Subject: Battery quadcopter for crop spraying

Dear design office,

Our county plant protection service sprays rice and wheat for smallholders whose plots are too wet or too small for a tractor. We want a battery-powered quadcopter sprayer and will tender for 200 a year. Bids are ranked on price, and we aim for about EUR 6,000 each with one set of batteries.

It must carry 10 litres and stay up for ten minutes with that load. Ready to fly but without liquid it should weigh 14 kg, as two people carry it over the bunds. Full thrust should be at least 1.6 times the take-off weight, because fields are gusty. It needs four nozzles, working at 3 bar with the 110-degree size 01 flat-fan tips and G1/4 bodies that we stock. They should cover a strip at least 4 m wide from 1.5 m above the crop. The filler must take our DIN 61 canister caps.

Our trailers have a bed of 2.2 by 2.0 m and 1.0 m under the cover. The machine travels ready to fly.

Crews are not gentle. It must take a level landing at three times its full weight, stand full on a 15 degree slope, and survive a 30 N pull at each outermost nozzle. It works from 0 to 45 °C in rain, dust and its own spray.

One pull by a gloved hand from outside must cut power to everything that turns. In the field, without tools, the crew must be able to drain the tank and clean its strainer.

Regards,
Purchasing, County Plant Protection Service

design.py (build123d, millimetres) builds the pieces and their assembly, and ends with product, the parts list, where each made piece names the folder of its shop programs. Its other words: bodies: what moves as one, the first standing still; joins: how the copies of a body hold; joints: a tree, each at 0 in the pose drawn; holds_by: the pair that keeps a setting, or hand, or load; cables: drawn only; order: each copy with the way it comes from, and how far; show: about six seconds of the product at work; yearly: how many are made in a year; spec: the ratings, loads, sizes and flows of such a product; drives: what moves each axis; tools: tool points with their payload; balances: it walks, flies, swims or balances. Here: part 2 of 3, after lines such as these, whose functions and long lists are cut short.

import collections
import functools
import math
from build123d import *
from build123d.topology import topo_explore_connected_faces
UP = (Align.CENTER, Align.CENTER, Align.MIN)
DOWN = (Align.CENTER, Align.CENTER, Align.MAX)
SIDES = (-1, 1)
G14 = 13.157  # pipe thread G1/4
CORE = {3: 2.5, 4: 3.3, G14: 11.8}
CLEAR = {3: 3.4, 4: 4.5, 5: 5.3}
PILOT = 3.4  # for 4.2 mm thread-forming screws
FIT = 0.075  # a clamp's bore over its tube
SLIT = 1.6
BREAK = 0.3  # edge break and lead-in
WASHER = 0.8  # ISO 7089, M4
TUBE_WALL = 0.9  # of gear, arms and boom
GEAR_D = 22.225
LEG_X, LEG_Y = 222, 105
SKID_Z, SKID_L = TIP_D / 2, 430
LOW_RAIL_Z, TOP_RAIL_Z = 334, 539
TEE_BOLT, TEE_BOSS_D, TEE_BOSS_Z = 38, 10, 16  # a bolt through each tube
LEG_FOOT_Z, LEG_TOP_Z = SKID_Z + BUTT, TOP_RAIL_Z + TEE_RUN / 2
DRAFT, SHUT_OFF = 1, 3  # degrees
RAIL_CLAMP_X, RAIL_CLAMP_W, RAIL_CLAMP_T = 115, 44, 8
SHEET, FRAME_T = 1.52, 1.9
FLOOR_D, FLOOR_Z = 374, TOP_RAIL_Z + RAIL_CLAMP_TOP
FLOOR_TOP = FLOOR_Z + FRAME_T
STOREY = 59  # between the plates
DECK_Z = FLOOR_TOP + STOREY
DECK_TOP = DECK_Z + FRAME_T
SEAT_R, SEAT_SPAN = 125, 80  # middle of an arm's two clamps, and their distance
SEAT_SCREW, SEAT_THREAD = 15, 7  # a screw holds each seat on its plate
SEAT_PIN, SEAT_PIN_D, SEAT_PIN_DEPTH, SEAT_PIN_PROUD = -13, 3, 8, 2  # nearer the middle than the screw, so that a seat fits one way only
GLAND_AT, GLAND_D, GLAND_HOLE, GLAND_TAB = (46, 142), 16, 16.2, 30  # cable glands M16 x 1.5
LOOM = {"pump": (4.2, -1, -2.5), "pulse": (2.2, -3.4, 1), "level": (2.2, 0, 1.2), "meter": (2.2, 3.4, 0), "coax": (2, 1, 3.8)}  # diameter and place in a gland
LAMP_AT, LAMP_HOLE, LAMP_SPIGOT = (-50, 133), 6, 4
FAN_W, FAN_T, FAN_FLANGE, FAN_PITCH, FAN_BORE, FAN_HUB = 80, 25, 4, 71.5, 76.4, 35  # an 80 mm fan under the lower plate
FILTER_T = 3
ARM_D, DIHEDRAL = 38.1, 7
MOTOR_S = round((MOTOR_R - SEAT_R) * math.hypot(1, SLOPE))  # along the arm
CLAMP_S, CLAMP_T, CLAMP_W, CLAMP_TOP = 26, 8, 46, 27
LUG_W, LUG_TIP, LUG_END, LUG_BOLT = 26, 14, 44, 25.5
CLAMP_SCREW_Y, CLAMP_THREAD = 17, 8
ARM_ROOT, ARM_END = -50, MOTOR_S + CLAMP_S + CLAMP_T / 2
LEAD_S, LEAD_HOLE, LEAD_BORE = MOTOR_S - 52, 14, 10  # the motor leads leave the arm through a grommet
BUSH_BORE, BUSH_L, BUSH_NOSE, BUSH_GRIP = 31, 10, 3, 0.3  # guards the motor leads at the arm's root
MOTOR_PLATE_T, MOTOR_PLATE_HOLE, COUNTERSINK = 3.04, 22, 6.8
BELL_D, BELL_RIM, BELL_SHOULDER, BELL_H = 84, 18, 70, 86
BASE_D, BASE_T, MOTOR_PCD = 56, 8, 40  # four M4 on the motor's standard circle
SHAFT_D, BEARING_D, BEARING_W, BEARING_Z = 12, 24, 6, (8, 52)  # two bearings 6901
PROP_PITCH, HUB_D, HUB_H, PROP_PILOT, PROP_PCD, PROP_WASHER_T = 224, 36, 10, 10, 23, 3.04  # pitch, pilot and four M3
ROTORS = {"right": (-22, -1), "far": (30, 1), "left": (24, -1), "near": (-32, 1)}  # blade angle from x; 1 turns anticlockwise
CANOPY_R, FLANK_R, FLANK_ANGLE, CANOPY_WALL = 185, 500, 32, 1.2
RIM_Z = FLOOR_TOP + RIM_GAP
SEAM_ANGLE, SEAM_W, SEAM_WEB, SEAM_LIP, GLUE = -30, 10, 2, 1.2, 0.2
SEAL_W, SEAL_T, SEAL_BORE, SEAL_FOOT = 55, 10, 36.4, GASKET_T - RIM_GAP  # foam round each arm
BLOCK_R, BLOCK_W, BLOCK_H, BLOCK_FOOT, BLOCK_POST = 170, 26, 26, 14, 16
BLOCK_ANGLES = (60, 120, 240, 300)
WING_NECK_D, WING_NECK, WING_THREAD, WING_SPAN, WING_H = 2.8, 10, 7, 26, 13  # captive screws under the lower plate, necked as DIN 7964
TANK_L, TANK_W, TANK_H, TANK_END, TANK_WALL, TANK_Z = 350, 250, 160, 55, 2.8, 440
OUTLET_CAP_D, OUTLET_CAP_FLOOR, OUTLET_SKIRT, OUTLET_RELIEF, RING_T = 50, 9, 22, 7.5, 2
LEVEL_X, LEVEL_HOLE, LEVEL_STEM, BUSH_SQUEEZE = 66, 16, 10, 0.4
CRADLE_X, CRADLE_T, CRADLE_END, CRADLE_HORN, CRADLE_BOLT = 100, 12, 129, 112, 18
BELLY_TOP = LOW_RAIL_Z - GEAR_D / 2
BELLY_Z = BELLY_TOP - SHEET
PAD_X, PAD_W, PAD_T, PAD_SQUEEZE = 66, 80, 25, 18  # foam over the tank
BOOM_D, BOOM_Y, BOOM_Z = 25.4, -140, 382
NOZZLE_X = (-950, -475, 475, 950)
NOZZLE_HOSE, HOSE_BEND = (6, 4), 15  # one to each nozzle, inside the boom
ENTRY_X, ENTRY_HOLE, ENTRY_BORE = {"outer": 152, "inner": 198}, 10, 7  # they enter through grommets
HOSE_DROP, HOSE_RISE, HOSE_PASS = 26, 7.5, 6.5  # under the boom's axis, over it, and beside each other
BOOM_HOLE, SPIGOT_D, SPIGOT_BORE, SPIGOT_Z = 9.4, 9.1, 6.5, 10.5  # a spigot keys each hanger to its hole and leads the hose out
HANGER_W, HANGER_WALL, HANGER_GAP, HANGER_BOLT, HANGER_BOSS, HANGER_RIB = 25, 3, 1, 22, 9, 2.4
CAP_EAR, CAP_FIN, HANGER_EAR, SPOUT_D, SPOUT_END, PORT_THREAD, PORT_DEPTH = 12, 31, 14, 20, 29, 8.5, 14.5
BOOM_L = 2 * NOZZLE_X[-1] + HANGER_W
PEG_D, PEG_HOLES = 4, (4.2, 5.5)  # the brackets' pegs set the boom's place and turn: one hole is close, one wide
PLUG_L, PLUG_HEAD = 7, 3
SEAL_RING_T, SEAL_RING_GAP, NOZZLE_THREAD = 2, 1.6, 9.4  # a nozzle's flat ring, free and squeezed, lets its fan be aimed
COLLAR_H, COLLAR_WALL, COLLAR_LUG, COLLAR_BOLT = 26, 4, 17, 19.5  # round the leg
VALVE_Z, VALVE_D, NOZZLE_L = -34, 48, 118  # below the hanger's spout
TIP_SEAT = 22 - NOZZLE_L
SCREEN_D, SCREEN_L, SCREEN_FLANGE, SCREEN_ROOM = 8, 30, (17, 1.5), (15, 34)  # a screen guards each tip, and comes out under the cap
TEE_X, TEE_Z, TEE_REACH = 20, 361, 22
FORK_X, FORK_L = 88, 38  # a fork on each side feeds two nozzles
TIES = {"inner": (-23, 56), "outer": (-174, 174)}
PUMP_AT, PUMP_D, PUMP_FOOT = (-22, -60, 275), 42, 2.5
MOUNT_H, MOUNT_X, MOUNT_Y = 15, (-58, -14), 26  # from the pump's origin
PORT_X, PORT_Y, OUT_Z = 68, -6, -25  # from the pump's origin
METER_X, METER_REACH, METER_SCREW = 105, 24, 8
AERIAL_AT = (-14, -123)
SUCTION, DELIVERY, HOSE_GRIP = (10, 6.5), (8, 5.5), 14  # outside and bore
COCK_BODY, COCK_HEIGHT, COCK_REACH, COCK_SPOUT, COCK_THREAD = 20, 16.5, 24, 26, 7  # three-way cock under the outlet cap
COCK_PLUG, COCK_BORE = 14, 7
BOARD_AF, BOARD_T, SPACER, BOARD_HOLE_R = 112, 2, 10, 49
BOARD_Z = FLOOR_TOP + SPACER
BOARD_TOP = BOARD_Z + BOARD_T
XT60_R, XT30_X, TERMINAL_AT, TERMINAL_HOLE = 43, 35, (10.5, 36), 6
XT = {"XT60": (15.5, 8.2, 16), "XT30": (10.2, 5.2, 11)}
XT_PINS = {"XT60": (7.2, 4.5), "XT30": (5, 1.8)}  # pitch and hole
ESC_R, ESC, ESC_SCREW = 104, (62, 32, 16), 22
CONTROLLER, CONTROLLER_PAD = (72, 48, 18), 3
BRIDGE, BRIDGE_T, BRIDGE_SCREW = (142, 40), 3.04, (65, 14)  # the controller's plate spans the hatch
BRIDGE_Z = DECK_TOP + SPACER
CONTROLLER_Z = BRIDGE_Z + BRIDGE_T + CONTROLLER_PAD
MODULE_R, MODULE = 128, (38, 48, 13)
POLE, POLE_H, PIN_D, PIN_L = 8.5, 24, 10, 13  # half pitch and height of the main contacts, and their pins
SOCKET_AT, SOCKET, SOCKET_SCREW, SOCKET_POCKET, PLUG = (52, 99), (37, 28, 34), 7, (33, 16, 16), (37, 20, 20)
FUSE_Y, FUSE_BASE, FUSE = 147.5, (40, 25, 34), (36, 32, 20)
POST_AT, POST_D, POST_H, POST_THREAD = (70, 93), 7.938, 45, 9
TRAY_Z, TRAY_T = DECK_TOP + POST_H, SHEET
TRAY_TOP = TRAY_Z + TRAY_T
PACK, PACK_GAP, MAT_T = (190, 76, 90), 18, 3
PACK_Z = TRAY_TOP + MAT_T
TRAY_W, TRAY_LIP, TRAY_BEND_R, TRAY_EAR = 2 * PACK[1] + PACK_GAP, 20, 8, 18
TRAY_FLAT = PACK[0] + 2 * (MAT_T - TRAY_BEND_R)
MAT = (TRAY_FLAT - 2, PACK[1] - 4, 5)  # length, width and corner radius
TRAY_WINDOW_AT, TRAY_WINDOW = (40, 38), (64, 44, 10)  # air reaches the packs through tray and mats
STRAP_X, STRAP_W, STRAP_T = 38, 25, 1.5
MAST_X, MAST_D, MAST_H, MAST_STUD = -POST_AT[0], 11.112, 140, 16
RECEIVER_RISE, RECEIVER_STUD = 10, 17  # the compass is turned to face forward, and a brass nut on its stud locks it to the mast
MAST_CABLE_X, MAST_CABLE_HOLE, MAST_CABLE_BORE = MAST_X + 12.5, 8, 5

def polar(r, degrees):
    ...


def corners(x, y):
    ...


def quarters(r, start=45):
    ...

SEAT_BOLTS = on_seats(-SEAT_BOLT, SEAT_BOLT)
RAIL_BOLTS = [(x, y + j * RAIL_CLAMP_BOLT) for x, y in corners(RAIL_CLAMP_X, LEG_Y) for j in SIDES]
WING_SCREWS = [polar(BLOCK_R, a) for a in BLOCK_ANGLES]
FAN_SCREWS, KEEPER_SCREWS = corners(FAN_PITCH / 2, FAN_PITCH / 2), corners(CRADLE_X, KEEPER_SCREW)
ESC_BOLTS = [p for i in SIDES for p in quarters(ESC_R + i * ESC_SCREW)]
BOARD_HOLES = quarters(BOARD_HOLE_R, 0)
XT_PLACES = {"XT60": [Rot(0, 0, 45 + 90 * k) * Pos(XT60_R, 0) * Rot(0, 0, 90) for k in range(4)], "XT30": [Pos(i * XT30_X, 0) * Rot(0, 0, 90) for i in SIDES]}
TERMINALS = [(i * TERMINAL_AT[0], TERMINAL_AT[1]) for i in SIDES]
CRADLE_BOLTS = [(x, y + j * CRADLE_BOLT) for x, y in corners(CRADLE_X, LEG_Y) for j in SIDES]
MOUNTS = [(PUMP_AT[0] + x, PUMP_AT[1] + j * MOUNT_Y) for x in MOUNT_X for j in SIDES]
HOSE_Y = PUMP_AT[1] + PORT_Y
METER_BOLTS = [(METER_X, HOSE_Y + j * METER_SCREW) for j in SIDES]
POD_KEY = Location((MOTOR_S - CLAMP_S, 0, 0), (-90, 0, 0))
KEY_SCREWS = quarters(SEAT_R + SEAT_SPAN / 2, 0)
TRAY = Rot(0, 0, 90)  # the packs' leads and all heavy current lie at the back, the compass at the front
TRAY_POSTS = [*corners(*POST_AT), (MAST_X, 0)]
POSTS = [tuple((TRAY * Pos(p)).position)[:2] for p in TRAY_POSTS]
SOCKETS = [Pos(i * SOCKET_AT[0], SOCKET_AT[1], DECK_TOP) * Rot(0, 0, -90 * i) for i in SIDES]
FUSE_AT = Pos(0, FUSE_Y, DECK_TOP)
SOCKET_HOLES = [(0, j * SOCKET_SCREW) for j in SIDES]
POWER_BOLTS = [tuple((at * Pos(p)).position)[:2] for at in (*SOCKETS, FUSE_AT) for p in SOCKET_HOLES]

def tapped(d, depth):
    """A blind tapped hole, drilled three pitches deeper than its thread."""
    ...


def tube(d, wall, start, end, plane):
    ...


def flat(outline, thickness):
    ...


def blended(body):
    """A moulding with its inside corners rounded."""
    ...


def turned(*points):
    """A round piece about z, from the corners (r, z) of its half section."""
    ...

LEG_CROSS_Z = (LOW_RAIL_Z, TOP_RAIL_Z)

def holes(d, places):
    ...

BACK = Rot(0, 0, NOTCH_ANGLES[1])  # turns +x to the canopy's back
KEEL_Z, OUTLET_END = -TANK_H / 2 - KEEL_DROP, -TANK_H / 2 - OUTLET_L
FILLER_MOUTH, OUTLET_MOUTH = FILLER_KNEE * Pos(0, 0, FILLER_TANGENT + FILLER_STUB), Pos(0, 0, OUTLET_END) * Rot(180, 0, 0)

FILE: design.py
def saddle_body(ear):
    """Half a ring round the boom (along x) with a boss on each side, above z = 0, not yet bored."""
    with BuildPart() as body:
        Cylinder((BOOM_D + FIT) / 2 + HANGER_WALL, HANGER_W + 1, rotation=(0, 90, 0))
        with BuildSketch(Plane.XY.offset(HANGER_GAP / 2)):
            Rectangle(HANGER_W, 3 * BOOM_D)
        extrude(amount=BOOM_D, taper=SHUT_OFF, mode=Mode.INTERSECT)
        with BuildSketch(Plane.XY.offset(HANGER_GAP / 2)):
            RectangleRounded(HANGER_BOSS + 2, 2 * HANGER_BOLT + HANGER_BOSS + 2, 3.5)
        extrude(amount=HANGER_WALL, taper=DRAFT)
        with BuildSketch(Plane.XY.offset(HANGER_GAP / 2)):
            Rectangle(HANGER_RIB + 0.4, 2 * HANGER_BOLT)
        extrude(amount=ear - 2, taper=DRAFT)
        with Locations(*[(0, j * HANGER_BOLT, HANGER_GAP / 2) for j in SIDES]):
            Cone(HANGER_BOSS / 2 + 0.3, HANGER_BOSS / 2, ear - HANGER_GAP / 2, align=UP)
    return body.part


def saddle_hollows(d, ear):
    """The boom's bore, and two cored holes that widen toward the joint."""
    with BuildPart() as hollows:
        Cylinder((BOOM_D + FIT) / 2, 2 * HANGER_W, rotation=(0, 90, 0))
        with Locations(*[(0, j * HANGER_BOLT) for j in SIDES]):
            Cone(d / 2 + (ear + 1) / 100, d / 2, ear + 1, align=UP)
    return hollows.part


def hanger_cap_body():
    with BuildPart() as cap:
        add(saddle_body(CAP_EAR))
        with BuildSketch(Plane.XY.offset(BOOM_D / 2)):
            RectangleRounded(HANGER_W - 3, 3.4, 1)
        extrude(amount=CAP_FIN - BOOM_D / 2, taper=DRAFT)
    return blended(cap.part)


def make_hanger_cap():
    with BuildPart() as cap:
        add(hanger_cap_body())
        add(saddle_hollows(CLEAR[4], CAP_EAR), mode=Mode.SUBTRACT)
    return cap.part


def hanger_body():
    with BuildPart() as hanger:
        add(saddle_body(HANGER_EAR))
        with Locations((0, 0, BOOM_D / 4)):
            Cone(SPOUT_D / 2 + 0.4, SPOUT_D / 2, SPOUT_END - BOOM_D / 4, align=UP)
    return blended(hanger.part)


def hanger_hollows():
    """The saddle, round its spigot."""
    with BuildPart() as hollows:
        add(saddle_hollows(PILOT - 0.1, HANGER_EAR))
        with Locations((0, 0, SPIGOT_Z)):
            Cone(SPIGOT_D / 2 - 0.05, SPIGOT_D / 2, 4, align=UP, mode=Mode.SUBTRACT)
            Cone(SPIGOT_BORE / 2 + 0.05, SPIGOT_BORE / 2 - 0.05, SPOUT_END - PORT_DEPTH - SPIGOT_Z, align=UP)
    return hollows.part


def make_hanger():
    """Upside down: the spout, tapped G1/4, points to +z. The nozzle's hose passes through it."""
    with BuildPart() as hanger:
        add(hanger_body())
        add(hanger_hollows(), mode=Mode.SUBTRACT)
        with Locations((0, 0, SPOUT_END)):
            Cylinder(G14 / 2, PORT_THREAD, align=DOWN, mode=Mode.SUBTRACT)
            Cylinder(CORE[G14] / 2, PORT_DEPTH, align=DOWN, mode=Mode.SUBTRACT)
    return hanger.part


def make_boom_bracket():
    """The boom runs along x; the leg runs along y behind it, on +z, in a slit collar."""
    leg_z = -BOOM_Y - LEG_Y
    with BuildPart() as bracket:
        add(saddle_body(HANGER_EAR))
        with BuildSketch(Plane.XZ):
            with Locations((0, leg_z)):
                Circle(GEAR_D / 2 + COLLAR_WALL)
                Rectangle(COLLAR_LUG, COLLAR_BOLT + 6, align=(Align.CENTER, Align.MIN))
                Rectangle(HANGER_W - 5, leg_z - 5, align=(Align.CENTER, Align.MAX))
        extrude(amount=COLLAR_H / 2, both=True)
        add(saddle_hollows(PILOT - 0.1, HANGER_EAR), mode=Mode.SUBTRACT)
        add(turned((0, SPIGOT_Z), (PEG_D / 2 - 0.5, SPIGOT_Z), (PEG_D / 2, SPIGOT_Z + 0.5), (PEG_D / 2, BOOM_D / 2 + 1), (0, BOOM_D / 2 + 1)))
        with Locations(Location((0, 0, leg_z), (90, 0, 0))):
            Cylinder((GEAR_D + FIT) / 2, 2 * COLLAR_H, mode=Mode.SUBTRACT)
        with Locations((0, 0, leg_z)):
            Box(SLIT, COLLAR_H, 2 * COLLAR_BOLT, align=UP, mode=Mode.SUBTRACT)
        with Locations(Location((0, 0, leg_z + COLLAR_BOLT), (0, 90, 0))):
            Cylinder(CLEAR[4] / 2, HANGER_W, mode=Mode.SUBTRACT)
    return bracket.part


def make_nozzle_body():
    """Its flat ring lies on z = 0; the hose is pushed into its stem, and the drip valve's stub points to +x."""
    with BuildPart() as body:
        add(turned((0, NOZZLE_THREAD), (G14 / 2, NOZZLE_THREAD), (G14 / 2, 0), (11.5, 0), (11.5, -14), (10, -16), (10, TIP_SEAT), (0, TIP_SEAT)))
        with Locations(Location((0, 0, VALVE_Z), (0, 90, 0))):
            Cylinder(9.5, 14, align=UP)
            Cylinder(3, 14, align=UP, mode=Mode.SUBTRACT)
        Cylinder(2, 2 * NOZZLE_L, mode=Mode.SUBTRACT)
        with Locations((0, 0, TIP_SEAT)):
            for d, depth in (SCREEN_FLANGE, SCREEN_ROOM):
                Cylinder(d / 2, depth, align=UP, mode=Mode.SUBTRACT)
        socket((0, 0, NOZZLE_THREAD), (0, 0, 1), NOZZLE_HOSE, CORE[G14], HOSE_GRIP)
    return body.part


def make_nozzle_valve():
    """The diaphragm's housing, along z."""
    with BuildPart() as valve:
        add(turned((0, 14), (14, 14), (VALVE_D / 2, 19), (VALVE_D / 2, 28), (14, 36), (0, 36)))
        fillet(valve.edges().filter_by(GeomType.CIRCLE).filter_by(lambda e: e.center(CenterOf.MASS).Z > 15), 4)
    return valve.part


def make_nozzle_screen():
    """A mesh thimble, closed at the top; the cap holds its flange in the body's end."""
    # The mesh over its windows is left out
    r, (flange_d, flange_t) = SCREEN_D / 2, SCREEN_FLANGE
    with BuildPart() as screen:
        add(turned((r - 1, 0), (flange_d / 2, 0), (flange_d / 2, flange_t), (r, flange_t), (r, SCREEN_L), (0, SCREEN_L), (0, SCREEN_L - 1), (r - 1, SCREEN_L - 1)))
        with Locations((0, 0, SCREEN_L / 2)):
            Box(2 * SCREEN_D, 5, SCREEN_L - 6, mode=Mode.SUBTRACT)
    return screen.part


def make_nozzle_cap():
    end = 6 - NOZZLE_L
    with BuildPart() as cap:
        add(turned((10, end + 44), (13, end + 44), (15.5, end + 39), (15.5, end + 24), (10.5, end), (6, end), (6, end + 16), (10, end + 16)))
        with Locations((0, 0, end + 22)), PolarLocations(17, 8):
            Cylinder(2.5, 24, align=UP, mode=Mode.SUBTRACT)
    return cap.part


def make_nozzle_tip():
    with BuildPart() as tip:
        add(turned((0.5, -NOZZLE_L), (5, -NOZZLE_L), (6, 2 - NOZZLE_L), (6, TIP_SEAT), (2, TIP_SEAT), (2, 6 - NOZZLE_L), (0.5, 4 - NOZZLE_L)))
        with Locations((0, 0, -NOZZLE_L)):
            Box(14, 2, 2, rotation=(45, 0, 0), mode=Mode.SUBTRACT)  # the fan's slot
    return tip.part


# ---------------------------------------------------------------- pump and plumbing, bought
def socket(at, way, hose, body, length):
    """A push-in port that ends at a point and faces a way."""
    with Locations(Plane(at, z_dir=way)):
        Cylinder(body / 2, length, align=DOWN)
        Cylinder(hose[0] / 2 - 0.05, HOSE_GRIP, align=DOWN, mode=Mode.SUBTRACT)


def make_drain_cock():
    """It seats on z = 0; the suction hose goes in from +x, and the spout points to +z."""
    # Sealing ring, swivel, seats and release collar are one with the body
    with BuildPart() as body:
        add(hexagon(17, 0, 5.5))
        Cylinder(G14 / 2, COCK_THREAD, align=DOWN)
        Cylinder(7, COCK_HEIGHT + COCK_BODY / 2 + 3, align=UP)
        Cylinder(5, COCK_HEIGHT + COCK_SPOUT, align=UP)
        socket((COCK_REACH, 0, COCK_HEIGHT), (1, 0, 0), SUCTION, 16, COCK_REACH)
        with Locations((0, 0, COCK_HEIGHT)):
            Cylinder(COCK_BODY / 2, COCK_BODY + 2, rotation=(90, 0, 0))
            Cylinder(COCK_PLUG / 2, COCK_PLUG, rotation=(90, 0, 0), mode=Mode.SUBTRACT)
            Cylinder(3, COCK_BODY, rotation=(90, 0, 0), align=UP, mode=Mode.SUBTRACT)
            Cylinder(SUCTION[1] / 2, COCK_REACH, rotation=(0, 90, 0), align=UP, mode=Mode.SUBTRACT)
            Cylinder(COCK_BORE / 2, 3 * COCK_SPOUT, mode=Mode.SUBTRACT)
    return body.part


def make_cock_handle():
    """With its plug, about y. Its T bore joins the tank to the pump; a quarter turn on, to the spout; half a turn on, it shuts the tank."""
    with BuildPart() as handle:
        Cylinder(COCK_PLUG / 2 + 0.02, COCK_PLUG - 0.1, rotation=(90, 0, 0))
        Cylinder(2.95, COCK_BODY, rotation=(90, 0, 0), align=UP)
        with BuildSketch(Plane.XZ.offset(COCK_BODY / 2 + 1.5)):
            Circle(6)
            SlotOverall(28, 6)
        extrude(amount=10)
        Cylinder(COCK_BORE / 2, COCK_BODY, rotation=(0, 90, 0), mode=Mode.SUBTRACT)
        Cylinder(COCK_BORE / 2 - 0.1, COCK_BODY, align=DOWN, mode=Mode.SUBTRACT)
    return handle.part


def make_hose_tee():
    with BuildPart() as tee:
        socket((0, 0, -TEE_REACH), (0, 0, -1), DELIVERY, 13, TEE_REACH)
        for i in SIDES:
            socket((i * TEE_REACH, 0, 0), (i, 0, 0), DELIVERY, 14, TEE_REACH)
        Cylinder(DELIVERY[1] / 2, 2 * TEE_REACH, rotation=(0, 90, 0), mode=Mode.SUBTRACT)
        Cylinder(DELIVERY[1] / 2 - 0.25, TEE_REACH, align=DOWN, mode=Mode.SUBTRACT)
    return tee.part


def make_hose_fork():
    """Its inlet's mouth lies on x = 0, its two outlets side by side at +x."""
    with BuildPart() as fork:
        with BuildSketch(Plane.YZ.offset(HOSE_GRIP + 1)):
            SlotCenterToCenter(2 * HOSE_PASS, 12)
        extrude(amount=FORK_L - 2 * HOSE_GRIP - 2)
        socket((0, 0, 0), (-1, 0, 0), DELIVERY, 14, HOSE_GRIP + 2)
        for j in SIDES:
            socket((FORK_L, j * HOSE_PASS, 0), (1, 0, 0), NOZZLE_HOSE, 11.5, HOSE_GRIP + 2)
            with Locations(Location((FORK_L / 2, j * HOSE_PASS, 0), (0, 90, 0))):
                Cylinder(NOZZLE_HOSE[1] / 2, FORK_L, align=UP, mode=Mode.SUBTRACT)
        with Locations((FORK_L / 2, 0, 0)):
            Cylinder(DELIVERY[1] / 2, FORK_L, rotation=(0, 90, 0), align=DOWN, mode=Mode.SUBTRACT)
            Box(DELIVERY[1], 2 * HOSE_PASS + 5, 6, mode=Mode.SUBTRACT)
    return fork.part


PUMP_TOP = BELLY_Z - MOUNT_H - PUMP_AT[2]
OUTLET_CAP_Z = TANK_Z + OUTLET_END - RING_T
SUCTION_Z = OUTLET_CAP_Z - OUTLET_CAP_FLOOR - COCK_HEIGHT
IN_Z = SUCTION_Z - PUMP_AT[2]


def make_pump_motor():
    """The shaft lies along x; the head is at x = 0 and beyond."""
    with BuildPart() as motor:
        with BuildSketch(Plane.YZ):
            Circle(PUMP_D / 2)
        extrude(amount=-72)
        fillet(motor.edges().sort_by(Axis.X)[0], 5)
        with Locations((sum(MOUNT_X) / 2, 0, PUMP_TOP)):
            Box(60, 2 * MOUNT_Y + 14, PUMP_FOOT, align=DOWN)
            Box(56, 22, 16, align=DOWN)
        with Locations(*[(x, j * MOUNT_Y, PUMP_TOP) for x in MOUNT_X for j in SIDES]):
            Cylinder(CLEAR[4] / 2, PUMP_FOOT, align=DOWN, mode=Mode.SUBTRACT)
        with Locations(Location((0, 0, 0), (0, 90, 0))):
            Cylinder(3.03, 66, align=DOWN, mode=Mode.SUBTRACT)
        with Locations(Location((-34, 0, 0), (0, 90, 0))):
            Cylinder(11.5, 40.2, mode=Mode.SUBTRACT)  # the stator's bore
    return motor.part


def make_pump_shaft():
    with BuildPart() as shaft:
        with Locations(Location((-65, 0, 0), (0, 90, 0))):
            Cylinder(3, 80, align=UP)
        with Locations(Location((-34, 0, 0), (0, 90, 0))):
            Cylinder(11, 40)
        with Locations(Location((9, 0, -1.5), (0, 90, 0))):
            Cylinder(9.5, 8)  # the eccentric bearing that works the diaphragm
    return shaft.part


def make_pump_head():
    with BuildPart() as head:
        with BuildSketch(Plane.YZ):
            with Locations((0, -9)):
                RectangleRounded(52, 76, 14)
        extrude(amount=54)
        fillet(head.faces().sort_by(Axis.X)[-1].edges(), 3)
        with Locations((44, 0, -40)):
            Cone(7, 9, 48, align=DOWN)  # pressure switch
        socket((PORT_X, PORT_Y, IN_Z), (1, 0, 0), SUCTION, 16, 20)
        socket((PORT_X, PORT_Y, OUT_Z), (1, 0, 0), DELIVERY, 14, 20)
        with Locations(Location((0, 0, 0), (0, 90, 0))):
            Cylinder(14, 18, align=UP, mode=Mode.SUBTRACT)  # crankcase
        with Locations(Location((24, 0, (IN_Z + OUT_Z) / 2), (0, 90, 0))):
            Cylinder(20, 10, align=UP, mode=Mode.SUBTRACT)  # chamber
        with Locations(*[Location((30, PORT_Y, z), (0, 90, 0)) for z in (IN_Z, OUT_Z)]):
            Cylinder(DELIVERY[1] / 2, PORT_X, align=UP, mode=Mode.SUBTRACT)
    return head.part


METER_Z = PUMP_AT[2] + OUT_Z


def make_flow_meter():
    top = BELLY_Z - METER_Z
    with BuildPart() as meter:
        Cylinder(16, 22, rotation=(90, 0, 0))
        Box(12, 14, top, align=UP)
        with Locations((0, 0, top)):
            Box(22, 26, 20, align=DOWN)
        for i in SIDES:
            socket((i * METER_REACH, 0, 0), (i, 0, 0), DELIVERY, 14, METER_REACH)
        Cylinder(DELIVERY[1] / 2, 2 * METER_REACH, rotation=(0, 90, 0), mode=Mode.SUBTRACT)
        with Locations(*[(0, j * METER_SCREW, top) for j in SIDES]):
            Cylinder(1.5, 7, align=DOWN, mode=Mode.SUBTRACT)  # M3
    return meter.part


def hose(size, radius, *points):
    with BuildPart() as length:
        with BuildLine() as path:
            FilletPolyline(*points, radius=radius) if len(points) > 2 else Line(*points)
        with BuildSketch(Plane(points[0], z_dir=Vector(points[1]) - Vector(points[0]))):
            Circle(size[0] / 2)
            Circle(size[1] / 2, mode=Mode.SUBTRACT)
        sweep(path=path.wire())
    return length.part


PORT_END = PUMP_AT[0] + PORT_X - HOSE_GRIP
FORK_Z = BOOM_Z - HOSE_DROP


def make_suction_hose():
    return hose(SUCTION, 32, (COCK_REACH - HOSE_GRIP, 0, SUCTION_Z), (84, 0, SUCTION_Z), (84, HOSE_Y, SUCTION_Z), (PORT_END, HOSE_Y, SUCTION_Z))


def make_meter_hose():
    return hose(DELIVERY, 0, (PORT_END, HOSE_Y, METER_Z), (METER_X - METER_REACH + HOSE_GRIP, HOSE_Y, METER_Z))


def make_delivery_hose():
    return hose(DELIVERY, 35, (METER_X + METER_REACH - HOSE_GRIP, HOSE_Y, METER_Z), (172, HOSE_Y, METER_Z), (172, BOOM_Y, METER_Z + 30), (TEE_X, BOOM_Y, METER_Z + 30), (TEE_X, BOOM_Y, TEE_Z - TEE_REACH + HOSE_GRIP))


def boom_hose(side):
    return hose(DELIVERY, 35, (TEE_X + side * (TEE_REACH - HOSE_GRIP), BOOM_Y, TEE_Z), (side * (FORK_X - 24), BOOM_Y, TEE_Z), (side * (FORK_X - 5), BOOM_Y, FORK_Z), (side * (FORK_X + HOSE_GRIP), BOOM_Y, FORK_Z))


def nozzle_hose(side, under, entry, inside, nozzle):
    """About the boom's middle: from one side of a fork along under the boom, up through a grommet, along inside it and down into a nozzle."""
    low = [(FORK_X + FORK_L - HOSE_GRIP, side * HOSE_PASS), *under, (entry, 0)]
    end = NOZZLE_THREAD - HOSE_GRIP - SEAL_RING_GAP - SPOUT_END
    return hose(NOZZLE_HOSE, HOSE_BEND, *[(x, y, -HOSE_DROP) for x, y in low], (entry, 0, HOSE_RISE), *inside, (nozzle, 0, HOSE_RISE), (nozzle, 0, end))


def make_inner_nozzle_hose():
    passed = ENTRY_X["outer"] + 2
    return nozzle_hose(1, [(passed, HOSE_PASS), (passed + 14, 0)], ENTRY_X["inner"], [], NOZZLE_X[2])


def make_outer_nozzle_hose():
    beside = [(x, -HOSE_PASS, HOSE_RISE - 3) for x in (ENTRY_X["inner"] - HOSE_BEND, NOZZLE_X[2] + HOSE_BEND)]
    return nozzle_hose(-1, [(FORK_X + FORK_L + 4, -HOSE_PASS)], ENTRY_X["outer"], beside, NOZZLE_X[3])


def tie(size, drop):
    """A cable tie drawn round the boom (along x) and the hose that hangs drop below it."""
    with BuildPart() as strap:
        for grow, mode in ((1.3, Mode.ADD), (0, Mode.SUBTRACT)):
            big, small = BOOM_D / 2 + grow, size[0] / 2 + grow
            lean = math.degrees(math.asin((big - small) / drop))
            (a, b), (c, d) = polar(big, -lean), polar(small, -lean)
            with BuildSketch(Plane.YZ):
                with BuildLine():
                    ThreePointArc((a, b), (0, big), (-a, b))
                    Line((-a, b), (-c, d - drop))
                    ThreePointArc((-c, d - drop), (0, -drop - small), (c, d - drop))
                    Line((c, d - drop), (a, b))
                make_face()
            extrude(amount=2.4, both=True, mode=mode)
        with Locations((0, 0, BOOM_D / 2 + 0.5)):
            Box(7.9, 8, 5.6, align=UP)
            Box(4.8, 1.3, 18, align=UP)
    return strap.part


def make_level_bush():
    """A barb holds it in the tank's floor, whose outside lies on z = 0; stem and hole squeeze its wall by a fifth."""
    bore, hole, top = LEVEL_STEM / 2 - BUSH_SQUEEZE, LEVEL_HOLE / 2, TANK_WALL + 4
    return turned((bore, -3), (11, -3), (11, 0), (hole + BUSH_SQUEEZE, 0), (hole + BUSH_SQUEEZE, TANK_WALL), (hole + 1.5, TANK_WALL), (hole - 1, top), (bore, top))


def make_level_switch():
    stem, top = LEVEL_STEM / 2, TANK_WALL + 4
    return turned((0, -12), (6.5, -12), (6.5, -3), (stem, -3), (stem, top), (6.5, top), (6.5, 8), (3, 8), (3, 10), (7, 10), (7, 24), (3, 24), (3, 32), (0, 32))


def make_mount_plate():
    return turned((0, 4), (2, 4), (2, 0), (7.2, 0), (7.2, 1.5), (3.1, 1.5), (3.1, 5), (0, 5))


def make_mount_rubber():
    return turned((0, 5), (3.1, 5), (3.1, 1.5), (7.5, 1.5), (7.5, MOUNT_H - 1.5), (3.1, MOUNT_H - 1.5), (3.1, MOUNT_H - 5), (0, MOUNT_H - 5))


# ---------------------------------------------------------------- electrics
def board_outline():
    with BuildSketch() as outline:
        RegularPolygon(BOARD_AF / 2, 8, major_radius=False, rotation=22.5)
        holes(3.2, BOARD_HOLES)
        holes(TERMINAL_HOLE, TERMINALS)
        for kind, (pitch, d) in XT_PINS.items():
            holes(d, [at * Pos(i * pitch / 2, 0) for at in XT_PLACES[kind] for i in SIDES])
    return outline.sketch


def make_distribution_board():
    return flat(board_outline(), BOARD_T)


def tray_outline(length):
    with BuildSketch() as outline:
        Rectangle(length, TRAY_W)
        with Locations(*[(i * POST_AT[0], 0) for i in SIDES]):
            RectangleRounded(TRAY_EAR, 2 * POST_AT[1] + 16, 6)
        fillet(outline.vertices().filter_by(lambda v: abs(abs(v.Y) - TRAY_W / 2) < 0.1 and abs(v.X) < TRAY_FLAT / 2 - 1), 8)
        holes(CLEAR[4], TRAY_POSTS)
        holes(MAST_CABLE_HOLE, [(MAST_CABLE_X, 0)])
        with Locations(*corners(*TRAY_WINDOW_AT)):
            RectangleRounded(*TRAY_WINDOW, mode=Mode.SUBTRACT)
    return outline.sketch


def make_battery_tray():
    """A lip is folded up at each end."""
    with BuildPart() as tray:
        add(flat(tray_outline(TRAY_FLAT), TRAY_T))
        with BuildSketch(Plane.XZ):
            with Locations((TRAY_FLAT / 2, TRAY_T + TRAY_BEND_R)):
                Circle(TRAY_T + TRAY_BEND_R)
                Circle(TRAY_BEND_R, mode=Mode.SUBTRACT)
                Rectangle(TRAY_LIP, TRAY_LIP, align=(Align.MIN, Align.MAX), mode=Mode.INTERSECT)
            with Locations((TRAY_FLAT / 2 + TRAY_BEND_R, TRAY_T + TRAY_BEND_R)):
                Rectangle(TRAY_T, TRAY_LIP - TRAY_T - TRAY_BEND_R, align=Align.MIN)
            mirror(about=Plane.YZ)
        extrude(amount=TRAY_W / 2, both=True)
    return tray.part


PACK_Y = (PACK[1] + PACK_GAP) / 2
MAT_WINDOWS = [(i * TRAY_WINDOW_AT[0], TRAY_WINDOW_AT[1] - PACK_Y) for i in SIDES]


def mat_outline():
    with BuildSketch() as outline:
        RectangleRounded(*MAT)
        with Locations(*MAT_WINDOWS):
            RectangleRounded(*TRAY_WINDOW, mode=Mode.SUBTRACT)
    return outline.sketch


def make_battery_mat():
    return flat(mat_outline(), MAT_T)


def buffer_outline():
    """Foam inside a lip of the tray, where the packs end."""
    with BuildSketch() as outline:
        RectangleRounded(TRAY_W, TRAY_LIP - TRAY_T - TRAY_BEND_R, 1, align=(Align.CENTER, Align.MIN))
    return outline.sketch


def make_battery_buffer():
    return flat(buffer_outline(), MAT_T)


def battery_spacer_outline():
    """Foam between the packs, under a strap."""
    with BuildSketch() as outline:
        RectangleRounded(PACK_GAP + 2, PACK[2] - 5, 2, align=(Align.CENTER, Align.MIN))
    return outline.sketch


def make_battery_spacer():
    return flat(battery_spacer_outline(), PAD_T)


def controller_plate_outline():
    with BuildSketch() as outline:
        RectangleRounded(*BRIDGE, 3)
        holes(CLEAR[3], corners(*BRIDGE_SCREW))
    return outline.sketch


def make_controller_plate():
    return flat(controller_plate_outline(), BRIDGE_T)


def controller_pad_outline():
    with BuildSketch() as outline:
        RectangleRounded(CONTROLLER[0] - 4, BRIDGE[1] - 2, 4)
    return outline.sketch


def make_controller_pad():
    return flat(controller_pad_outline(), CONTROLLER_PAD)


def post(d, height):
    with BuildPart() as rod:
        Cylinder(d / 2, height, align=UP)
        chamfer(rod.edges().filter_by(GeomType.CIRCLE), BREAK)
        with Locations(Pos(0, 0, height), Rot(180, 0, 0)):
            add(tapped(4, POST_THREAD), mode=Mode.SUBTRACT)
    return rod.part


def make_tray_post():
    return post(POST_D, POST_H)


def make_mast():
    return post(MAST_D, MAST_H)


def case(length, width, height, radius=3):
    with BuildPart() as box:
        with BuildSketch():
            RectangleRounded(length, width, radius)
        extrude(amount=height)
        fillet(box.edges().group_by(Axis.Z)[-1], radius / 3)
    return box.part


def make_battery():
    with BuildPart() as pack:
        Box(*PACK, align=UP)
        fillet(pack.edges(), 4)
    return pack.part


def make_battery_strap():
    low, high = TRAY_Z, PACK_Z + PACK[2]
    with BuildPart() as strap:
        with BuildSketch(Plane.YZ):
            with Locations((0, (low + high) / 2)):
                RectangleRounded(TRAY_W + 2 * STRAP_T, high - low + 2 * STRAP_T, STRAP_T + 0.1)
                Rectangle(TRAY_W, high - low, mode=Mode.SUBTRACT)
            with Locations((PACK[1] / 2, high + STRAP_T + 1)):
                Rectangle(22, 3)  # buckle
        extrude(amount=STRAP_W / 2, both=True)
    return strap.part


def make_speed_controller():
    with BuildPart() as esc:
        add(case(*ESC))
        with Locations((0, 0, ESC[2])), GridLocations(1, 5, 1, 5):
            Box(ESC[0] - 10, 2.5, 2.5, align=DOWN, mode=Mode.SUBTRACT)  # fins
        with Locations(*[(i * ESC_SCREW, 0) for i in SIDES]):
            Cylinder(1.5, 6, align=UP, mode=Mode.SUBTRACT)  # M3
    return esc.part


def make_flight_controller():
    with BuildPart() as controller:
        add(case(*CONTROLLER))
        with Locations(*[(0, j * CONTROLLER[1] / 2, CONTROLLER[2] / 2) for j in SIDES]), GridLocations(13, 1, 5, 1):
            Box(11, 2, 6, mode=Mode.SUBTRACT)  # sockets
        with Locations((CONTROLLER[0] / 2, 0, CONTROLLER[2] / 2)):
            Box(2, 11, 6, mode=Mode.SUBTRACT)
    return controller.part


def connector(length, width, height):
    """A plug's housing: two cut corners key it."""
    with BuildSketch() as outline:
        Rectangle(length, width)
        chamfer(outline.vertices().group_by(Axis.X)[0], width / 3)
    with BuildPart() as housing:
        extrude(outline.sketch, amount=height)
    return housing.part


def xt_socket(kind):
    (length, width, height), (pitch, d) = XT[kind], XT_PINS[kind]
    with BuildPart() as half:
        add(connector(length, width, height))
        with Locations(*[(i * pitch / 2, 0) for i in SIDES]):
            Cylinder(d / 2 - 0.1, BOARD_T + 1.5, align=DOWN)
        with Locations((0, 0, height / 2)):
            add(connector(length - 2, width - 2, height), mode=Mode.SUBTRACT)
    return half.part


def xt_plug(kind):
    length, width, height = XT[kind]
    with BuildPart() as half:
        with Locations((0, 0, height / 2)):
            add(connector(length - 1.96, width - 1.96, height / 2))
        with Locations((0, 0, height)):
            add(connector(length, width, height / 2))
    return half.part


def make_power_terminal():
    pin, end = TERMINAL_HOLE / 2 - 0.1, -BOARD_T - 1.5
    return turned((0, end), (pin, end), (pin, 0), (6.5, 0), (6.5, 3), (4.5, 3), (4.5, 14), (0, 14))


def contacts(y, d, length, mode=Mode.ADD):
    """Two main pins or their bores, from y toward -y."""
    with Locations(*[Location((i * POLE, y, POLE_H), (90, 0, 0)) for i in SIDES]):
        Cylinder(d / 2, length, align=UP, mode=mode)


def pole_block(size):
    """The screws stand in its foot, between the poles and far below them."""
    with BuildPart() as block:
        add(case(*size))
        with Locations(*SOCKET_HOLES):
            Cylinder(1.5, 7, align=UP, mode=Mode.SUBTRACT)  # M3
    return block.part


SOCKET_MOUTH = Location((0, SOCKET[1] / 2, POLE_H), (90, 0, 0))


def make_battery_socket():
    """The plug comes from +y. The pins lie sunk in a keyed pocket; minus is at its cut corners, on -x."""
    floor = SOCKET[1] / 2 - SOCKET_POCKET[2]
    with BuildPart() as block:
        add(pole_block(SOCKET))
        with Locations(SOCKET_MOUTH):
            add(connector(*SOCKET_POCKET), mode=Mode.SUBTRACT)
        contacts(floor + PIN_L, PIN_D + 0.04, PIN_L)
    return block.part


def make_battery_plug():
    """On the pack's leads, as it sits in its socket: the live contacts are sleeves, deep in the keyed nose."""
    width, height, depth = SOCKET_POCKET
    with BuildPart() as plug:
        with Locations(SOCKET_MOUTH):
            add(connector(width - 0.4, height - 0.4, depth - 0.5))
            with Locations(Rot(180, 0, 0)):
                add(case(PLUG[0], PLUG[2], PLUG[1]))
        contacts(SOCKET[1] / 2, PIN_D, depth, Mode.SUBTRACT)
    return plug.part


def make_fuse_base():
    """The fuse comes from +y; the live contacts are sleeves, deep in the block."""
    with BuildPart() as block:
        add(pole_block(FUSE_BASE))
        contacts(FUSE_BASE[1] / 2, PIN_D, PIN_L + 5, Mode.SUBTRACT)
    return block.part


def make_main_fuse():
    """As it sits in its base. It reaches out through the canopy, and is pulled by its loop."""
    width, length, height = FUSE
    with BuildPart() as link:
        with Locations(Location((0, FUSE_BASE[1] / 2, POLE_H), (-90, 0, 0))):
            add(case(width, height, length, 5))
        contacts(FUSE_BASE[1] / 2, PIN_D + 0.04, PIN_L + 4)
        with BuildSketch(Plane.XY.offset(POLE_H)):
            with Locations((0, FUSE_BASE[1] / 2 + length + 11)):
                Circle(width / 2 - 1)
                Circle(11, mode=Mode.SUBTRACT)
        extrude(amount=4, both=True)
    return link.part


def make_fan_frame():
    """The air leaves at z = 0, toward +z."""
    with BuildPart() as frame:
        with BuildSketch(Plane.XY, Plane.XY.offset(FAN_FLANGE - FAN_T)):
            RectangleRounded(FAN_W, FAN_W, 3.5)
            holes(4.3, FAN_SCREWS)
        extrude(amount=-FAN_FLANGE)
        Cylinder(FAN_W / 2 - 0.2, FAN_T, align=DOWN)
        Cylinder(FAN_BORE / 2, FAN_T, align=DOWN, mode=Mode.SUBTRACT)
        Cylinder(FAN_HUB / 2, 3, align=DOWN)
        with PolarLocations(0, 2, angular_range=180):
            Box(FAN_BORE + 1, 4, 3, align=DOWN)  # struts
        Cylinder(4, FAN_T - 5, align=DOWN)  # bearing tube
    return frame.part


def make_fan_rotor():
    # Its seven blades are flat here
    with BuildPart() as rotor:
        with Locations((0, 0, -FAN_T / 2 - 1.5)):
            with PolarLocations(FAN_BORE / 4 + 4, 7), Locations(Rot(45, 0, 0)):
                Box(FAN_BORE / 2 - 8, FAN_T - 5, 1.2)
            Cylinder(FAN_BORE / 2 - 1, FAN_T, mode=Mode.INTERSECT)
            Cylinder(FAN_HUB / 2, FAN_T - 4)
        Cylinder(4.05, FAN_T - 4.9, align=DOWN, mode=Mode.SUBTRACT)
    return rotor.part


def make_fan_filter():
    """Its ribs guard the rotor."""
    # The gauze between them is left out
    with BuildPart() as guard:
        with BuildSketch():
            Circle(FAN_BORE / 2)
            with GridLocations(8, 1, 9, 1):
                Rectangle(1.2, FAN_W, mode=Mode.SUBTRACT)
        extrude(amount=-FILTER_T)
    with BuildPart() as frame:
        with BuildSketch():
            RectangleRounded(FAN_W, FAN_W, 3.5)
        extrude(amount=-FILTER_T)
        add(guard.part, mode=Mode.SUBTRACT)
    return frame.part


def make_satellite_receiver():
    with BuildPart() as puck:
        Cylinder(31, 15, align=UP)
        fillet(puck.edges().sort_by(Axis.Z)[-1], 8)
        Cylinder(2, RECEIVER_STUD, align=DOWN)  # M4 stud
    return puck.part


def make_status_lamp():
    with BuildPart() as lamp:
        Cylinder(12, 12, align=DOWN)
        fillet(lamp.edges().sort_by(Axis.Z)[0], 7)
        Cylinder(LAMP_HOLE / 2 - 0.3, LAMP_SPIGOT, align=UP)  # it leads the cable through the plate
    return lamp.part

def make_aerial_stalk():
    return turned((0, -7), (1.5, -7), (1.5, 0), (6, 0), (6, -84), (0, -84))


def make_aerial_whip():
    return turned((0, -84), (6, -84), (6, -156), (4, -160), (0, -160))


def make_tray_grommet():
    r, bore = MAST_CABLE_HOLE / 2, MAST_CABLE_BORE / 2
    return turned((bore, -1.8), (r + 2, -1.8), (r + 2, 0), (r, 0), (r, TRAY_T), (r + 2, TRAY_T), (r + 2, TRAY_T + 1.8), (bore, TRAY_T + 1.8))


def tube_grommet(d, hole, bore):
    """As it lies, bent over a tube that runs along x."""
    with BuildPart() as ring:
        for lip, outside in ((2, d + 4), (1, d - 2 * TUBE_WALL), (0, d)):  # outer flange, inner lip, neck
            add(tube(hole + 2 * lip, (hole - bore) / 2 + lip, 0, d, Plane.XY) & tube(outside, 2, -d, d, Plane.YZ))
    return ring.part


def make_arm_bush():
    """The arm's root lies on z = 0; the nose leads the arm into its seats, and the leads bend over its round lip."""
    grip, r = ARM_D / 2 - TUBE_WALL + BUSH_GRIP, ARM_D / 2 - 0.1
    with BuildPart() as bush:
        add(turned((BUSH_BORE / 2, BUSH_NOSE), (r - 1.5, BUSH_NOSE), (r, 0), (grip, 0), (grip, 1 - BUSH_L), (grip - 1, -BUSH_L), (BUSH_BORE / 2, -BUSH_L)))
        fillet(bush.edges().filter_by(GeomType.CIRCLE).group_by(SortBy.RADIUS)[0], 1.5)
    return bush.part


def hexagon(across, start, end):
    with BuildPart() as prism:
        with BuildSketch(Plane.XY.offset(start)):
            RegularPolygon(across / 2, 6, major_radius=False)
        extrude(amount=end - start)
    return prism.part


def make_gland_body():
    """With its sealing ring, which lies on z = 0, and its dome nut."""
    with BuildPart() as body:
        add(turned((0, -7), (GLAND_D / 2, -7), (GLAND_D / 2, 0), (9.2, 0), (9.2, 17), (6.5, 23), (0, 23)))
        add(hexagon(19, 1, 5.5))
        add(hexagon(19, 6.5, 14.5))
        Cylinder(5.4, 50, mode=Mode.SUBTRACT)
        with Locations((0, 0, 5.5)):
            Cylinder(6.6, 12, align=UP, mode=Mode.SUBTRACT)
    return body.part


def make_gland_insert():
    # A slit to each hole lets the leads in with their plugs on; the slits are left out
    with BuildPart() as insert:
        with BuildSketch(Plane.XY.offset(-6)):
            Circle(6.6)
            for d, x, y in LOOM.values():
                holes(d, [(x, y)])
        extrude(amount=12)
    return insert.part


def make_gland_nut():
    with BuildPart() as nut:
        add(hexagon(22, -5, 0))
        Cylinder(GLAND_D / 2, 5, align=DOWN, mode=Mode.SUBTRACT)
    return nut.part


# ---------------------------------------------------------------- standard parts
def tube_plug(d, wall, length=12):
    """The tube ends at z = 0 and runs down from it."""
    # The ribs that grip the bore are a plain sleeve here
    bore = d / 2 - wall
    return turned((0, PLUG_HEAD), (d / 2 - 1, PLUG_HEAD), (d / 2, PLUG_HEAD - 1), (d / 2, 0), (bore + 0.02, 0), (bore + 0.02, 1 - length), (bore - 1, -length), (bore - 2, -length), (bore - 2, 0), (0, 0))


def screw(d, length, head):
    """head: the corners (r, z) of the head, from the shank to its top."""
    with BuildPart() as bolt:
        add(turned((0, -length), (0.38 * d, -length), (d / 2, 0.12 * d - length), *head, (0, head[-1][1])))
        with BuildSketch(Plane.XY.offset(head[-1][1])):
            RegularPolygon(0.33 * d, 6, major_radius=False)
        extrude(amount=-0.35 * d, mode=Mode.SUBTRACT)
    return bolt.part


def cap_screw(d, length):
    r = {3: 2.75, 4: 3.5}[d]
    return screw(d, length, [(d / 2, 0), (r, 0), (r, 0.9 * d), (0.9 * r, d)])


def button_screw(d, length):
    return screw(d, length, [(d / 2, 0), (0.95 * d, 0), (0.95 * d, 0.08 * d), (0.8 * d, 0.3 * d), (0.42 * d, 0.55 * d)])


def countersunk_screw(d, length):
    return screw(d, length, [(d / 2, -0.62 * d), (1.12 * d, 0)])


def tapping_screw(length, d=4.2):
    return turned((0, -length), (0.1 * d, -length), (d / 2, 0.8 * d - length), (d / 2, 0), (0.95 * d, 0), (0.95 * d, 0.43 * d), (0.62 * d, 0.74 * d), (0, 0.74 * d))


def make_wing_screw():
    """Its neck slides in the lower plate's tapped hole; undone, it hangs there by its thread."""
    end = -WING_NECK - WING_THREAD
    with BuildPart() as bolt:
        add(turned((0, end), (1.6, end), (2, end + 0.4), (2, -WING_NECK), (WING_NECK_D / 2, -WING_NECK), (WING_NECK_D / 2, 0), (5, 0), (4, WING_H / 2), (0, WING_H / 2)))
        with BuildSketch(Plane.XZ) as wings:
            Polygon((4, 1), (WING_SPAN / 2, 4), (WING_SPAN / 2, WING_H), (7, WING_H), (0, 5), (-7, WING_H), (-WING_SPAN / 2, WING_H), (-WING_SPAN / 2, 4), (-4, 1), align=None)
            fillet(wings.vertices().filter_by(lambda v: abs(v.X) > 6), 3)
        extrude(amount=1.25, both=True)
    return bolt.part


def spring_pin(d, length):
    with BuildPart() as pin:
        add(tube(d + 0.04, 0.2 * d, -length, 0, Plane.XY))
        chamfer(pin.edges().filter_by(GeomType.CIRCLE).group_by(SortBy.RADIUS)[-1], 0.1 * d)
        Box(d, 0.12 * d, 2 * length, align=(Align.MIN, Align.CENTER, Align.CENTER), mode=Mode.SUBTRACT)
    return pin.part


def washer():
    return tube(9, 2.35, 0, WASHER, Plane.XY)


def lock_nut():
    with BuildPart() as nut:
        with BuildSketch():
            RegularPolygon(3.5, 6, major_radius=False)
        extrude(amount=3.2)
        with Locations((0, 0, 3.2)):
            Cone(3.3, 2.8, 1.8, align=UP)
        Cylinder(2, 5, align=UP, mode=Mode.SUBTRACT)
    return nut.part


def knurled_nut():
    """DIN 466 M4, standing on its collar."""
    return turned((2, 0), (4, 0), (4, 5.2), (8, 5.2), (8, 9.2), (2, 9.2))


def stud(length):
    return turned((0, -length), (1.5, -length), (2, 0.5 - length), (2, 0), (0, 0))


# ---------------------------------------------------------------- where the copies go
FLIP, OVER = Rot(180, 0, 0), Rot(0, 180, 0)
ALONG_X = Rot(0, 90, 0)
ACROSS_X = Location(Plane.YZ)
TURNS = [Rot(0, 0, 90 * k) for k in range(4)]
ARMS = [turn * Pos(SEAT_R, 0, FLOOR_TOP + STOREY / 2) * Rot(0, -DIHEDRAL, 0) for turn in TURNS]
PODS = [arm * Pos(MOTOR_S, 0, CLAMP_TOP) for arm in ARMS]
MOTORS = [pod * Pos(0, 0, MOTOR_PLATE_T) for pod in PODS]
BELLS = [motor * Rot(0, 0, angle - 90 * k) for k, (motor, (angle, hand)) in enumerate(zip(MOTORS, ROTORS.values()))]
HUBS = [bell * Pos(0, 0, BELL_H) for bell in BELLS]
MOTOR_CLAMPS = [arm * Pos(MOTOR_S + i * CLAMP_S - CLAMP_T / 2, 0, 0) * ACROSS_X for arm in ARMS for i in SIDES]
SHORT_SEATS = [turn * at for turn in TURNS for at in (Pos(SEAT_R - SEAT_SPAN / 2, 0, FLOOR_TOP), Pos(SEAT_R + SEAT_SPAN / 2, 0, DECK_Z) * OVER)]
TALL_SEATS = [turn * at for turn in TURNS for at in (Pos(SEAT_R + SEAT_SPAN / 2, 0, FLOOR_TOP), Pos(SEAT_R - SEAT_SPAN / 2, 0, DECK_Z) * OVER)]
FEET = [(i, j) for i in SIDES for j in SIDES]
TEES = [Location(Plane((i * LEG_X, j * LEG_Y, SKID_Z), (0, i, 0), (i, 0, 0))) for i, j in FEET]
TEES += [Location(Plane((i * LEG_X, j * LEG_Y, z), (0, 0, -i * j), (0, j, 0))) for z in LEG_CROSS_Z for i, j in FEET]
CANOPY = Pos(0, 0, RIM_Z) * Rot(0, 0, SEAM_ANGLE)
TANK, PUMP = Pos(0, 0, TANK_Z), Pos(PUMP_AT)
OUTLET_CAP = Pos(0, 0, OUTLET_CAP_Z)
HANGERS = [Pos(x, BOOM_Y, BOOM_Z) * FLIP for x in NOZZLE_X]
BRACKETS = [Pos(i * LEG_X, BOOM_Y, BOOM_Z) * Rot(-90, 0, 0) for i in SIDES]
HANGER_CAPS = [at * FLIP for at in HANGERS + BRACKETS]
NOZZLES = [Pos(x, BOOM_Y, BOOM_Z - SPOUT_END - SEAL_RING_GAP) * Rot(0, 0, 180 * (x > 0)) for x in NOZZLE_X]
XT60, XT30 = ([Pos(0, 0, BOARD_TOP) * at for at in places] for places in XT_PLACES.values())
BOOM_SIDES = [Pos(0, BOOM_Y, BOOM_Z) * turn for turn in (TURNS[2], TURNS[0])]
SEATS = SHORT_SEATS + TALL_SEATS
COCK = OUTLET_CAP * Pos(0, 0, -OUTLET_CAP_FLOOR) * FLIP
FAN = Pos(0, 0, FLOOR_Z)
TEE_BOLTS = [tee * Pos(0, y) for tee in TEES for y in (0, TEE_BOLT)]
BRACKET_BOLTS = [at * Pos(0, 0, COLLAR_BOLT - BOOM_Y - LEG_Y) * ALONG_X for at in BRACKETS]
GLANDS = [Pos(*GLAND_AT, FLOOR_Z) * FLIP, Pos(*GLAND_AT, BELLY_TOP)]
LEVEL = TANK * Pos(LEVEL_X, 0, KEEL_Z)
HERE = [Location()]


def at_height(places, z, turn=Location()):
    return [Pos(x, y, z) * turn for x, y in places]


PLACES = {
    "Skid": [Pos(i * LEG_X, 0, SKID_Z) for i in SIDES],
    "Skid tip": [Pos(i * LEG_X, j * SKID_L / 2, SKID_Z) * Rot(-90 * j, 0, 0) for i, j in FEET],
    "Leg": at_height(corners(LEG_X, LEG_Y), 0),
    "Leg plug": at_height(corners(LEG_X, LEG_Y), LEG_TOP_Z),
    "Rail": [Pos(0, j * LEG_Y, z) for z in LEG_CROSS_Z for j in SIDES],
    "Tee half": [tee * turn for tee in TEES for turn in (Location(), OVER)],
    "Tee washer": [at * turn * Pos(0, 0, TEE_BOSS_Z) for at in TEE_BOLTS for turn in (Location(), FLIP)],
    "Tee bolt": [at * Pos(0, 0, TEE_BOSS_Z + WASHER) for at in TEE_BOLTS],
    "Tee nut": [at * FLIP * Pos(0, 0, TEE_BOSS_Z + WASHER) for at in TEE_BOLTS],
    "Rail clamp": [Pos(x - RAIL_CLAMP_T / 2, y, TOP_RAIL_Z) * ACROSS_X for x, y in corners(RAIL_CLAMP_X, LEG_Y)],
    "Rail clamp screw, thread lock": at_height(RAIL_BOLTS, FLOOR_TOP),
    "Lower plate": [Pos(0, 0, FLOOR_Z)],
    "Upper plate": [Pos(0, 0, DECK_Z)],
    "Short seat": SHORT_SEATS,
    "Tall seat": TALL_SEATS,
    "Seat pin": [at * FLIP * Pos(0, -SEAT_PIN, SEAT_PIN_PROUD) for at in SEATS],
    "Seat screw, thread lock": [at * FLIP * Pos(0, -SEAT_SCREW, FRAME_T) for at in SEATS],
    "Arm key screw, thread lock": at_height(KEY_SCREWS, DECK_TOP),
    "Seat bolt": at_height(SEAT_BOLTS, DECK_TOP),
    "Seat nut": at_height(SEAT_BOLTS, FLOOR_Z, FLIP),
    "Arm": ARMS,
    "Arm plug": [arm * Pos(ARM_END, 0, 0) * ALONG_X for arm in ARMS],
    "Arm grommet": [arm * Pos(LEAD_S, 0) for arm in ARMS],
    "Arm bush": [arm * Pos(ARM_ROOT, 0, 0) * Rot(0, -90, 0) for arm in ARMS],
    "Motor clamp": MOTOR_CLAMPS,
    "Pinch screw, thread lock": [at * Pos(LUG_W / 2, -LUG_BOLT, CLAMP_T / 2) * ALONG_X for at in MOTOR_CLAMPS],
    "Motor key screw, thread lock": [arm * POD_KEY * Pos(0, 0, CLAMP_W / 2) for arm in ARMS],
    "Motor plate": PODS,
    "Motor plate screw, thread lock": [motor * Pos(x, y) for motor in MOTORS for x, y in corners(CLAMP_S, CLAMP_SCREW_Y)],
    "Motor screw, thread lock": [pod * Pos(x, y) * FLIP for pod in PODS for x, y in quarters(MOTOR_PCD / 2)],
    "Motor base": MOTORS,
    "Motor stator": MOTORS,
    "Motor windings": MOTORS,
    "Motor bearing outer ring": [motor * Pos(0, 0, z) for motor in MOTORS for z in BEARING_Z],
    "Motor bearing inner ring": [motor * Pos(0, 0, z) for motor in MOTORS for z in BEARING_Z],
    "Motor bell": BELLS,
    "Motor magnets": BELLS,
    "Motor shaft": BELLS,
    "Clockwise propeller": HUBS[0::2],
    "Anticlockwise propeller": HUBS[1::2],
    "Propeller washer": [hub * Pos(0, 0, HUB_H) for hub in HUBS],
    "Propeller screw, thread lock": [hub * Pos(x, y, HUB_H + PROP_WASHER_T) for hub in HUBS for x, y in quarters(PROP_PCD / 2)],
    "Canopy half": [CANOPY * TURNS[2]],
    "Rear canopy half": [CANOPY],
    "Louvre": [CANOPY * BACK],
    "Seam strip": [CANOPY, CANOPY * TURNS[2]],
    "Crown": [CANOPY],
    "Canopy block": [Pos(0, 0, RIM_Z) * Rot(0, 0, a) for a in BLOCK_ANGLES],
    "Canopy insert": at_height(WING_SCREWS, FLOOR_TOP + BLOCK_POST),
    "Canopy thumb screw": at_height(WING_SCREWS, FLOOR_Z, FLIP),
    "Canopy gasket": [Pos(0, 0, FLOOR_TOP)],
    "Arm seal": [turn * Pos(CANOPY_R - SEAL_T / 2 - 1, 0, RIM_Z) * ACROSS_X for turn in TURNS],
    "Tank": [TANK],
    "Filler cap": [TANK * FILLER_MOUTH],
    "Level switch": [LEVEL],
    "Level bush": [LEVEL],
    "Strainer": [OUTLET_CAP],
    "Outlet cap": [OUTLET_CAP],
    "Drain cock": [COCK],
    "Cock handle": [COCK * Pos(0, 0, COCK_HEIGHT)],
    "Tank pad": [Pos(i * PAD_X - PAD_T / 2, 0, FLOOR_Z) * ACROSS_X for i in SIDES],
    "Tank keeper": [Pos(i * CRADLE_X - CRADLE_T / 2, 0, FLOOR_Z) * ACROSS_X for i in SIDES],
    "Keeper screw": at_height(KEEPER_SCREWS, FLOOR_TOP),
    "Cradle": [Pos(i * CRADLE_X - CRADLE_T / 2, 0, LOW_RAIL_Z) * ACROSS_X for i in SIDES],
    "Cradle screw": at_height(CRADLE_BOLTS, BELLY_Z, FLIP),
    "Pump plate": [Pos(0, 0, BELLY_Z)],
    "Mount plate": at_height(MOUNTS, BELLY_Z - MOUNT_H) + at_height(MOUNTS, BELLY_Z, FLIP),
    "Mount rubber": at_height(MOUNTS, BELLY_Z - MOUNT_H),
    "Mount screw, thread lock": at_height(MOUNTS, BELLY_TOP),
    "Pump screw, thread lock": at_height(MOUNTS, BELLY_Z - MOUNT_H - PUMP_FOOT, FLIP),
    "Pump motor": [PUMP],
    "Pump head": [PUMP],
    "Pump shaft": [PUMP],
    "Flow meter": [Pos(METER_X, HOSE_Y, METER_Z)],
    "Aerial stalk": at_height([AERIAL_AT], BELLY_Z),
    "Aerial whip": at_height([AERIAL_AT], BELLY_Z),
    "Belly screw, thread lock": at_height(METER_BOLTS + [AERIAL_AT], BELLY_TOP),
    "Suction hose": HERE,
    "Meter hose": HERE,
    "Delivery hose": HERE,
    "Left boom hose": HERE,
    "Right boom hose": HERE,
    "Hose tee": [Pos(TEE_X, BOOM_Y, TEE_Z)],
    "Hose fork": [side * Pos(FORK_X, 0, -HOSE_DROP) for side in BOOM_SIDES],
    "Inner nozzle hose": BOOM_SIDES,
    "Outer nozzle hose": BOOM_SIDES,
    "Boom grommet": [side * Pos(x, 0) * FLIP for side in BOOM_SIDES for x in ENTRY_X.values()],
    "Inner tie": [Pos(x, BOOM_Y, BOOM_Z) for x in TIES["inner"]],
    "Outer tie": [Pos(x, BOOM_Y, BOOM_Z) for x in TIES["outer"]],
    "Boom": [Pos(0, BOOM_Y, BOOM_Z)],
    "Boom plug": [Pos(i * BOOM_L / 2, BOOM_Y, BOOM_Z) * Rot(0, 90 * i, 0) for i in SIDES],
    "Boom bracket": BRACKETS,
    "Bracket washer": [at * turn * Pos(0, 0, COLLAR_LUG / 2) for at in BRACKET_BOLTS for turn in (Location(), FLIP)],
    "Bracket bolt": [at * Pos(0, 0, COLLAR_LUG / 2 + WASHER) for at in BRACKET_BOLTS],
    "Bracket nut": [at * FLIP * Pos(0, 0, COLLAR_LUG / 2 + WASHER) for at in BRACKET_BOLTS],
    "Hanger": HANGERS,
    "Hanger cap": HANGER_CAPS,
    "Hanger screw": [at * Pos(0, j * HANGER_BOLT, CAP_EAR) for at in HANGER_CAPS for j in SIDES],
    "Nozzle seal": NOZZLES,
    "Nozzle body": NOZZLES,
    "Nozzle valve": [at * Pos(0, 0, VALVE_Z) * ALONG_X for at in NOZZLES],
    "Nozzle screen": [at * Pos(0, 0, TIP_SEAT) for at in NOZZLES],
    "Nozzle cap": NOZZLES,
    "Nozzle tip": NOZZLES,
    "Distribution board": [Pos(0, 0, BOARD_Z)],
    "Spacer": at_height(BOARD_HOLES, FLOOR_TOP) + at_height(corners(*BRIDGE_SCREW), DECK_TOP),
    "Board screw, thread lock": at_height(BOARD_HOLES, FLOOR_Z, FLIP) + at_height(BOARD_HOLES, BOARD_TOP),
    "XT60 socket": XT60,
    "XT60 plug": XT60,
    "XT30 socket": XT30,
    "XT30 plug": XT30,
    "Power terminal": at_height(TERMINALS, BOARD_TOP),
    "Speed controller": [Rot(0, 0, 45 + 90 * k) * Pos(ESC_R, 0, FLOOR_TOP) for k in range(4)],
    "Speed controller screw, thread lock": at_height(ESC_BOLTS, FLOOR_Z, FLIP),
    "Gland body": GLANDS,
    "Gland insert": [Pos((at * Pos(0, 0, 11.5)).position) for at in GLANDS],
    "Gland nut": [at * Pos(0, 0, -panel) for at, panel in zip(GLANDS, (FRAME_T, SHEET))],
    "Tray grommet": [TRAY * Pos(MAST_CABLE_X, 0, TRAY_Z)],
    "Status lamp": at_height([LAMP_AT], FLOOR_Z),
    "Fan frame": [FAN],
    "Fan rotor": [FAN],
    "Fan filter": [FAN * Pos(0, 0, -FAN_T)],
    "Fan screw": at_height(FAN_SCREWS, FLOOR_TOP),
    "Controller plate": [Pos(0, 0, BRIDGE_Z)],
    "Controller plate screw, thread lock": at_height(corners(*BRIDGE_SCREW), DECK_Z, FLIP) + at_height(corners(*BRIDGE_SCREW), BRIDGE_Z + BRIDGE_T),
    "Controller pad": [Pos(0, 0, BRIDGE_Z + BRIDGE_T)],
    "Flight controller": [Pos(0, 0, CONTROLLER_Z)],
    "Regulator": [Pos(0, -MODULE_R, DECK_TOP)],
    "Radio receiver": [Pos(MODULE_R, 0, DECK_TOP) * TURNS[1]],
    "Battery socket": SOCKETS,
    "Fuse base": [FUSE_AT],
    "Main fuse": [FUSE_AT],
    "Socket screw, thread lock": at_height(POWER_BOLTS, DECK_Z, FLIP),
    "Battery plug": SOCKETS,
    "Tray post": at_height(POSTS, DECK_TOP),
    "Tray screw, thread lock": at_height(POSTS, DECK_Z, FLIP) + at_height(POSTS[:4], TRAY_TOP),
    "Battery tray": [TRAY * Pos(0, 0, TRAY_Z)],
    "Battery mat": [TRAY * turn * Pos(0, PACK_Y, TRAY_TOP) for turn in TURNS[::2]],
    "Battery buffer": [TRAY * turn * Pos(PACK[0] / 2, 0, TRAY_TOP + TRAY_BEND_R) * ACROSS_X for turn in TURNS[::2]],
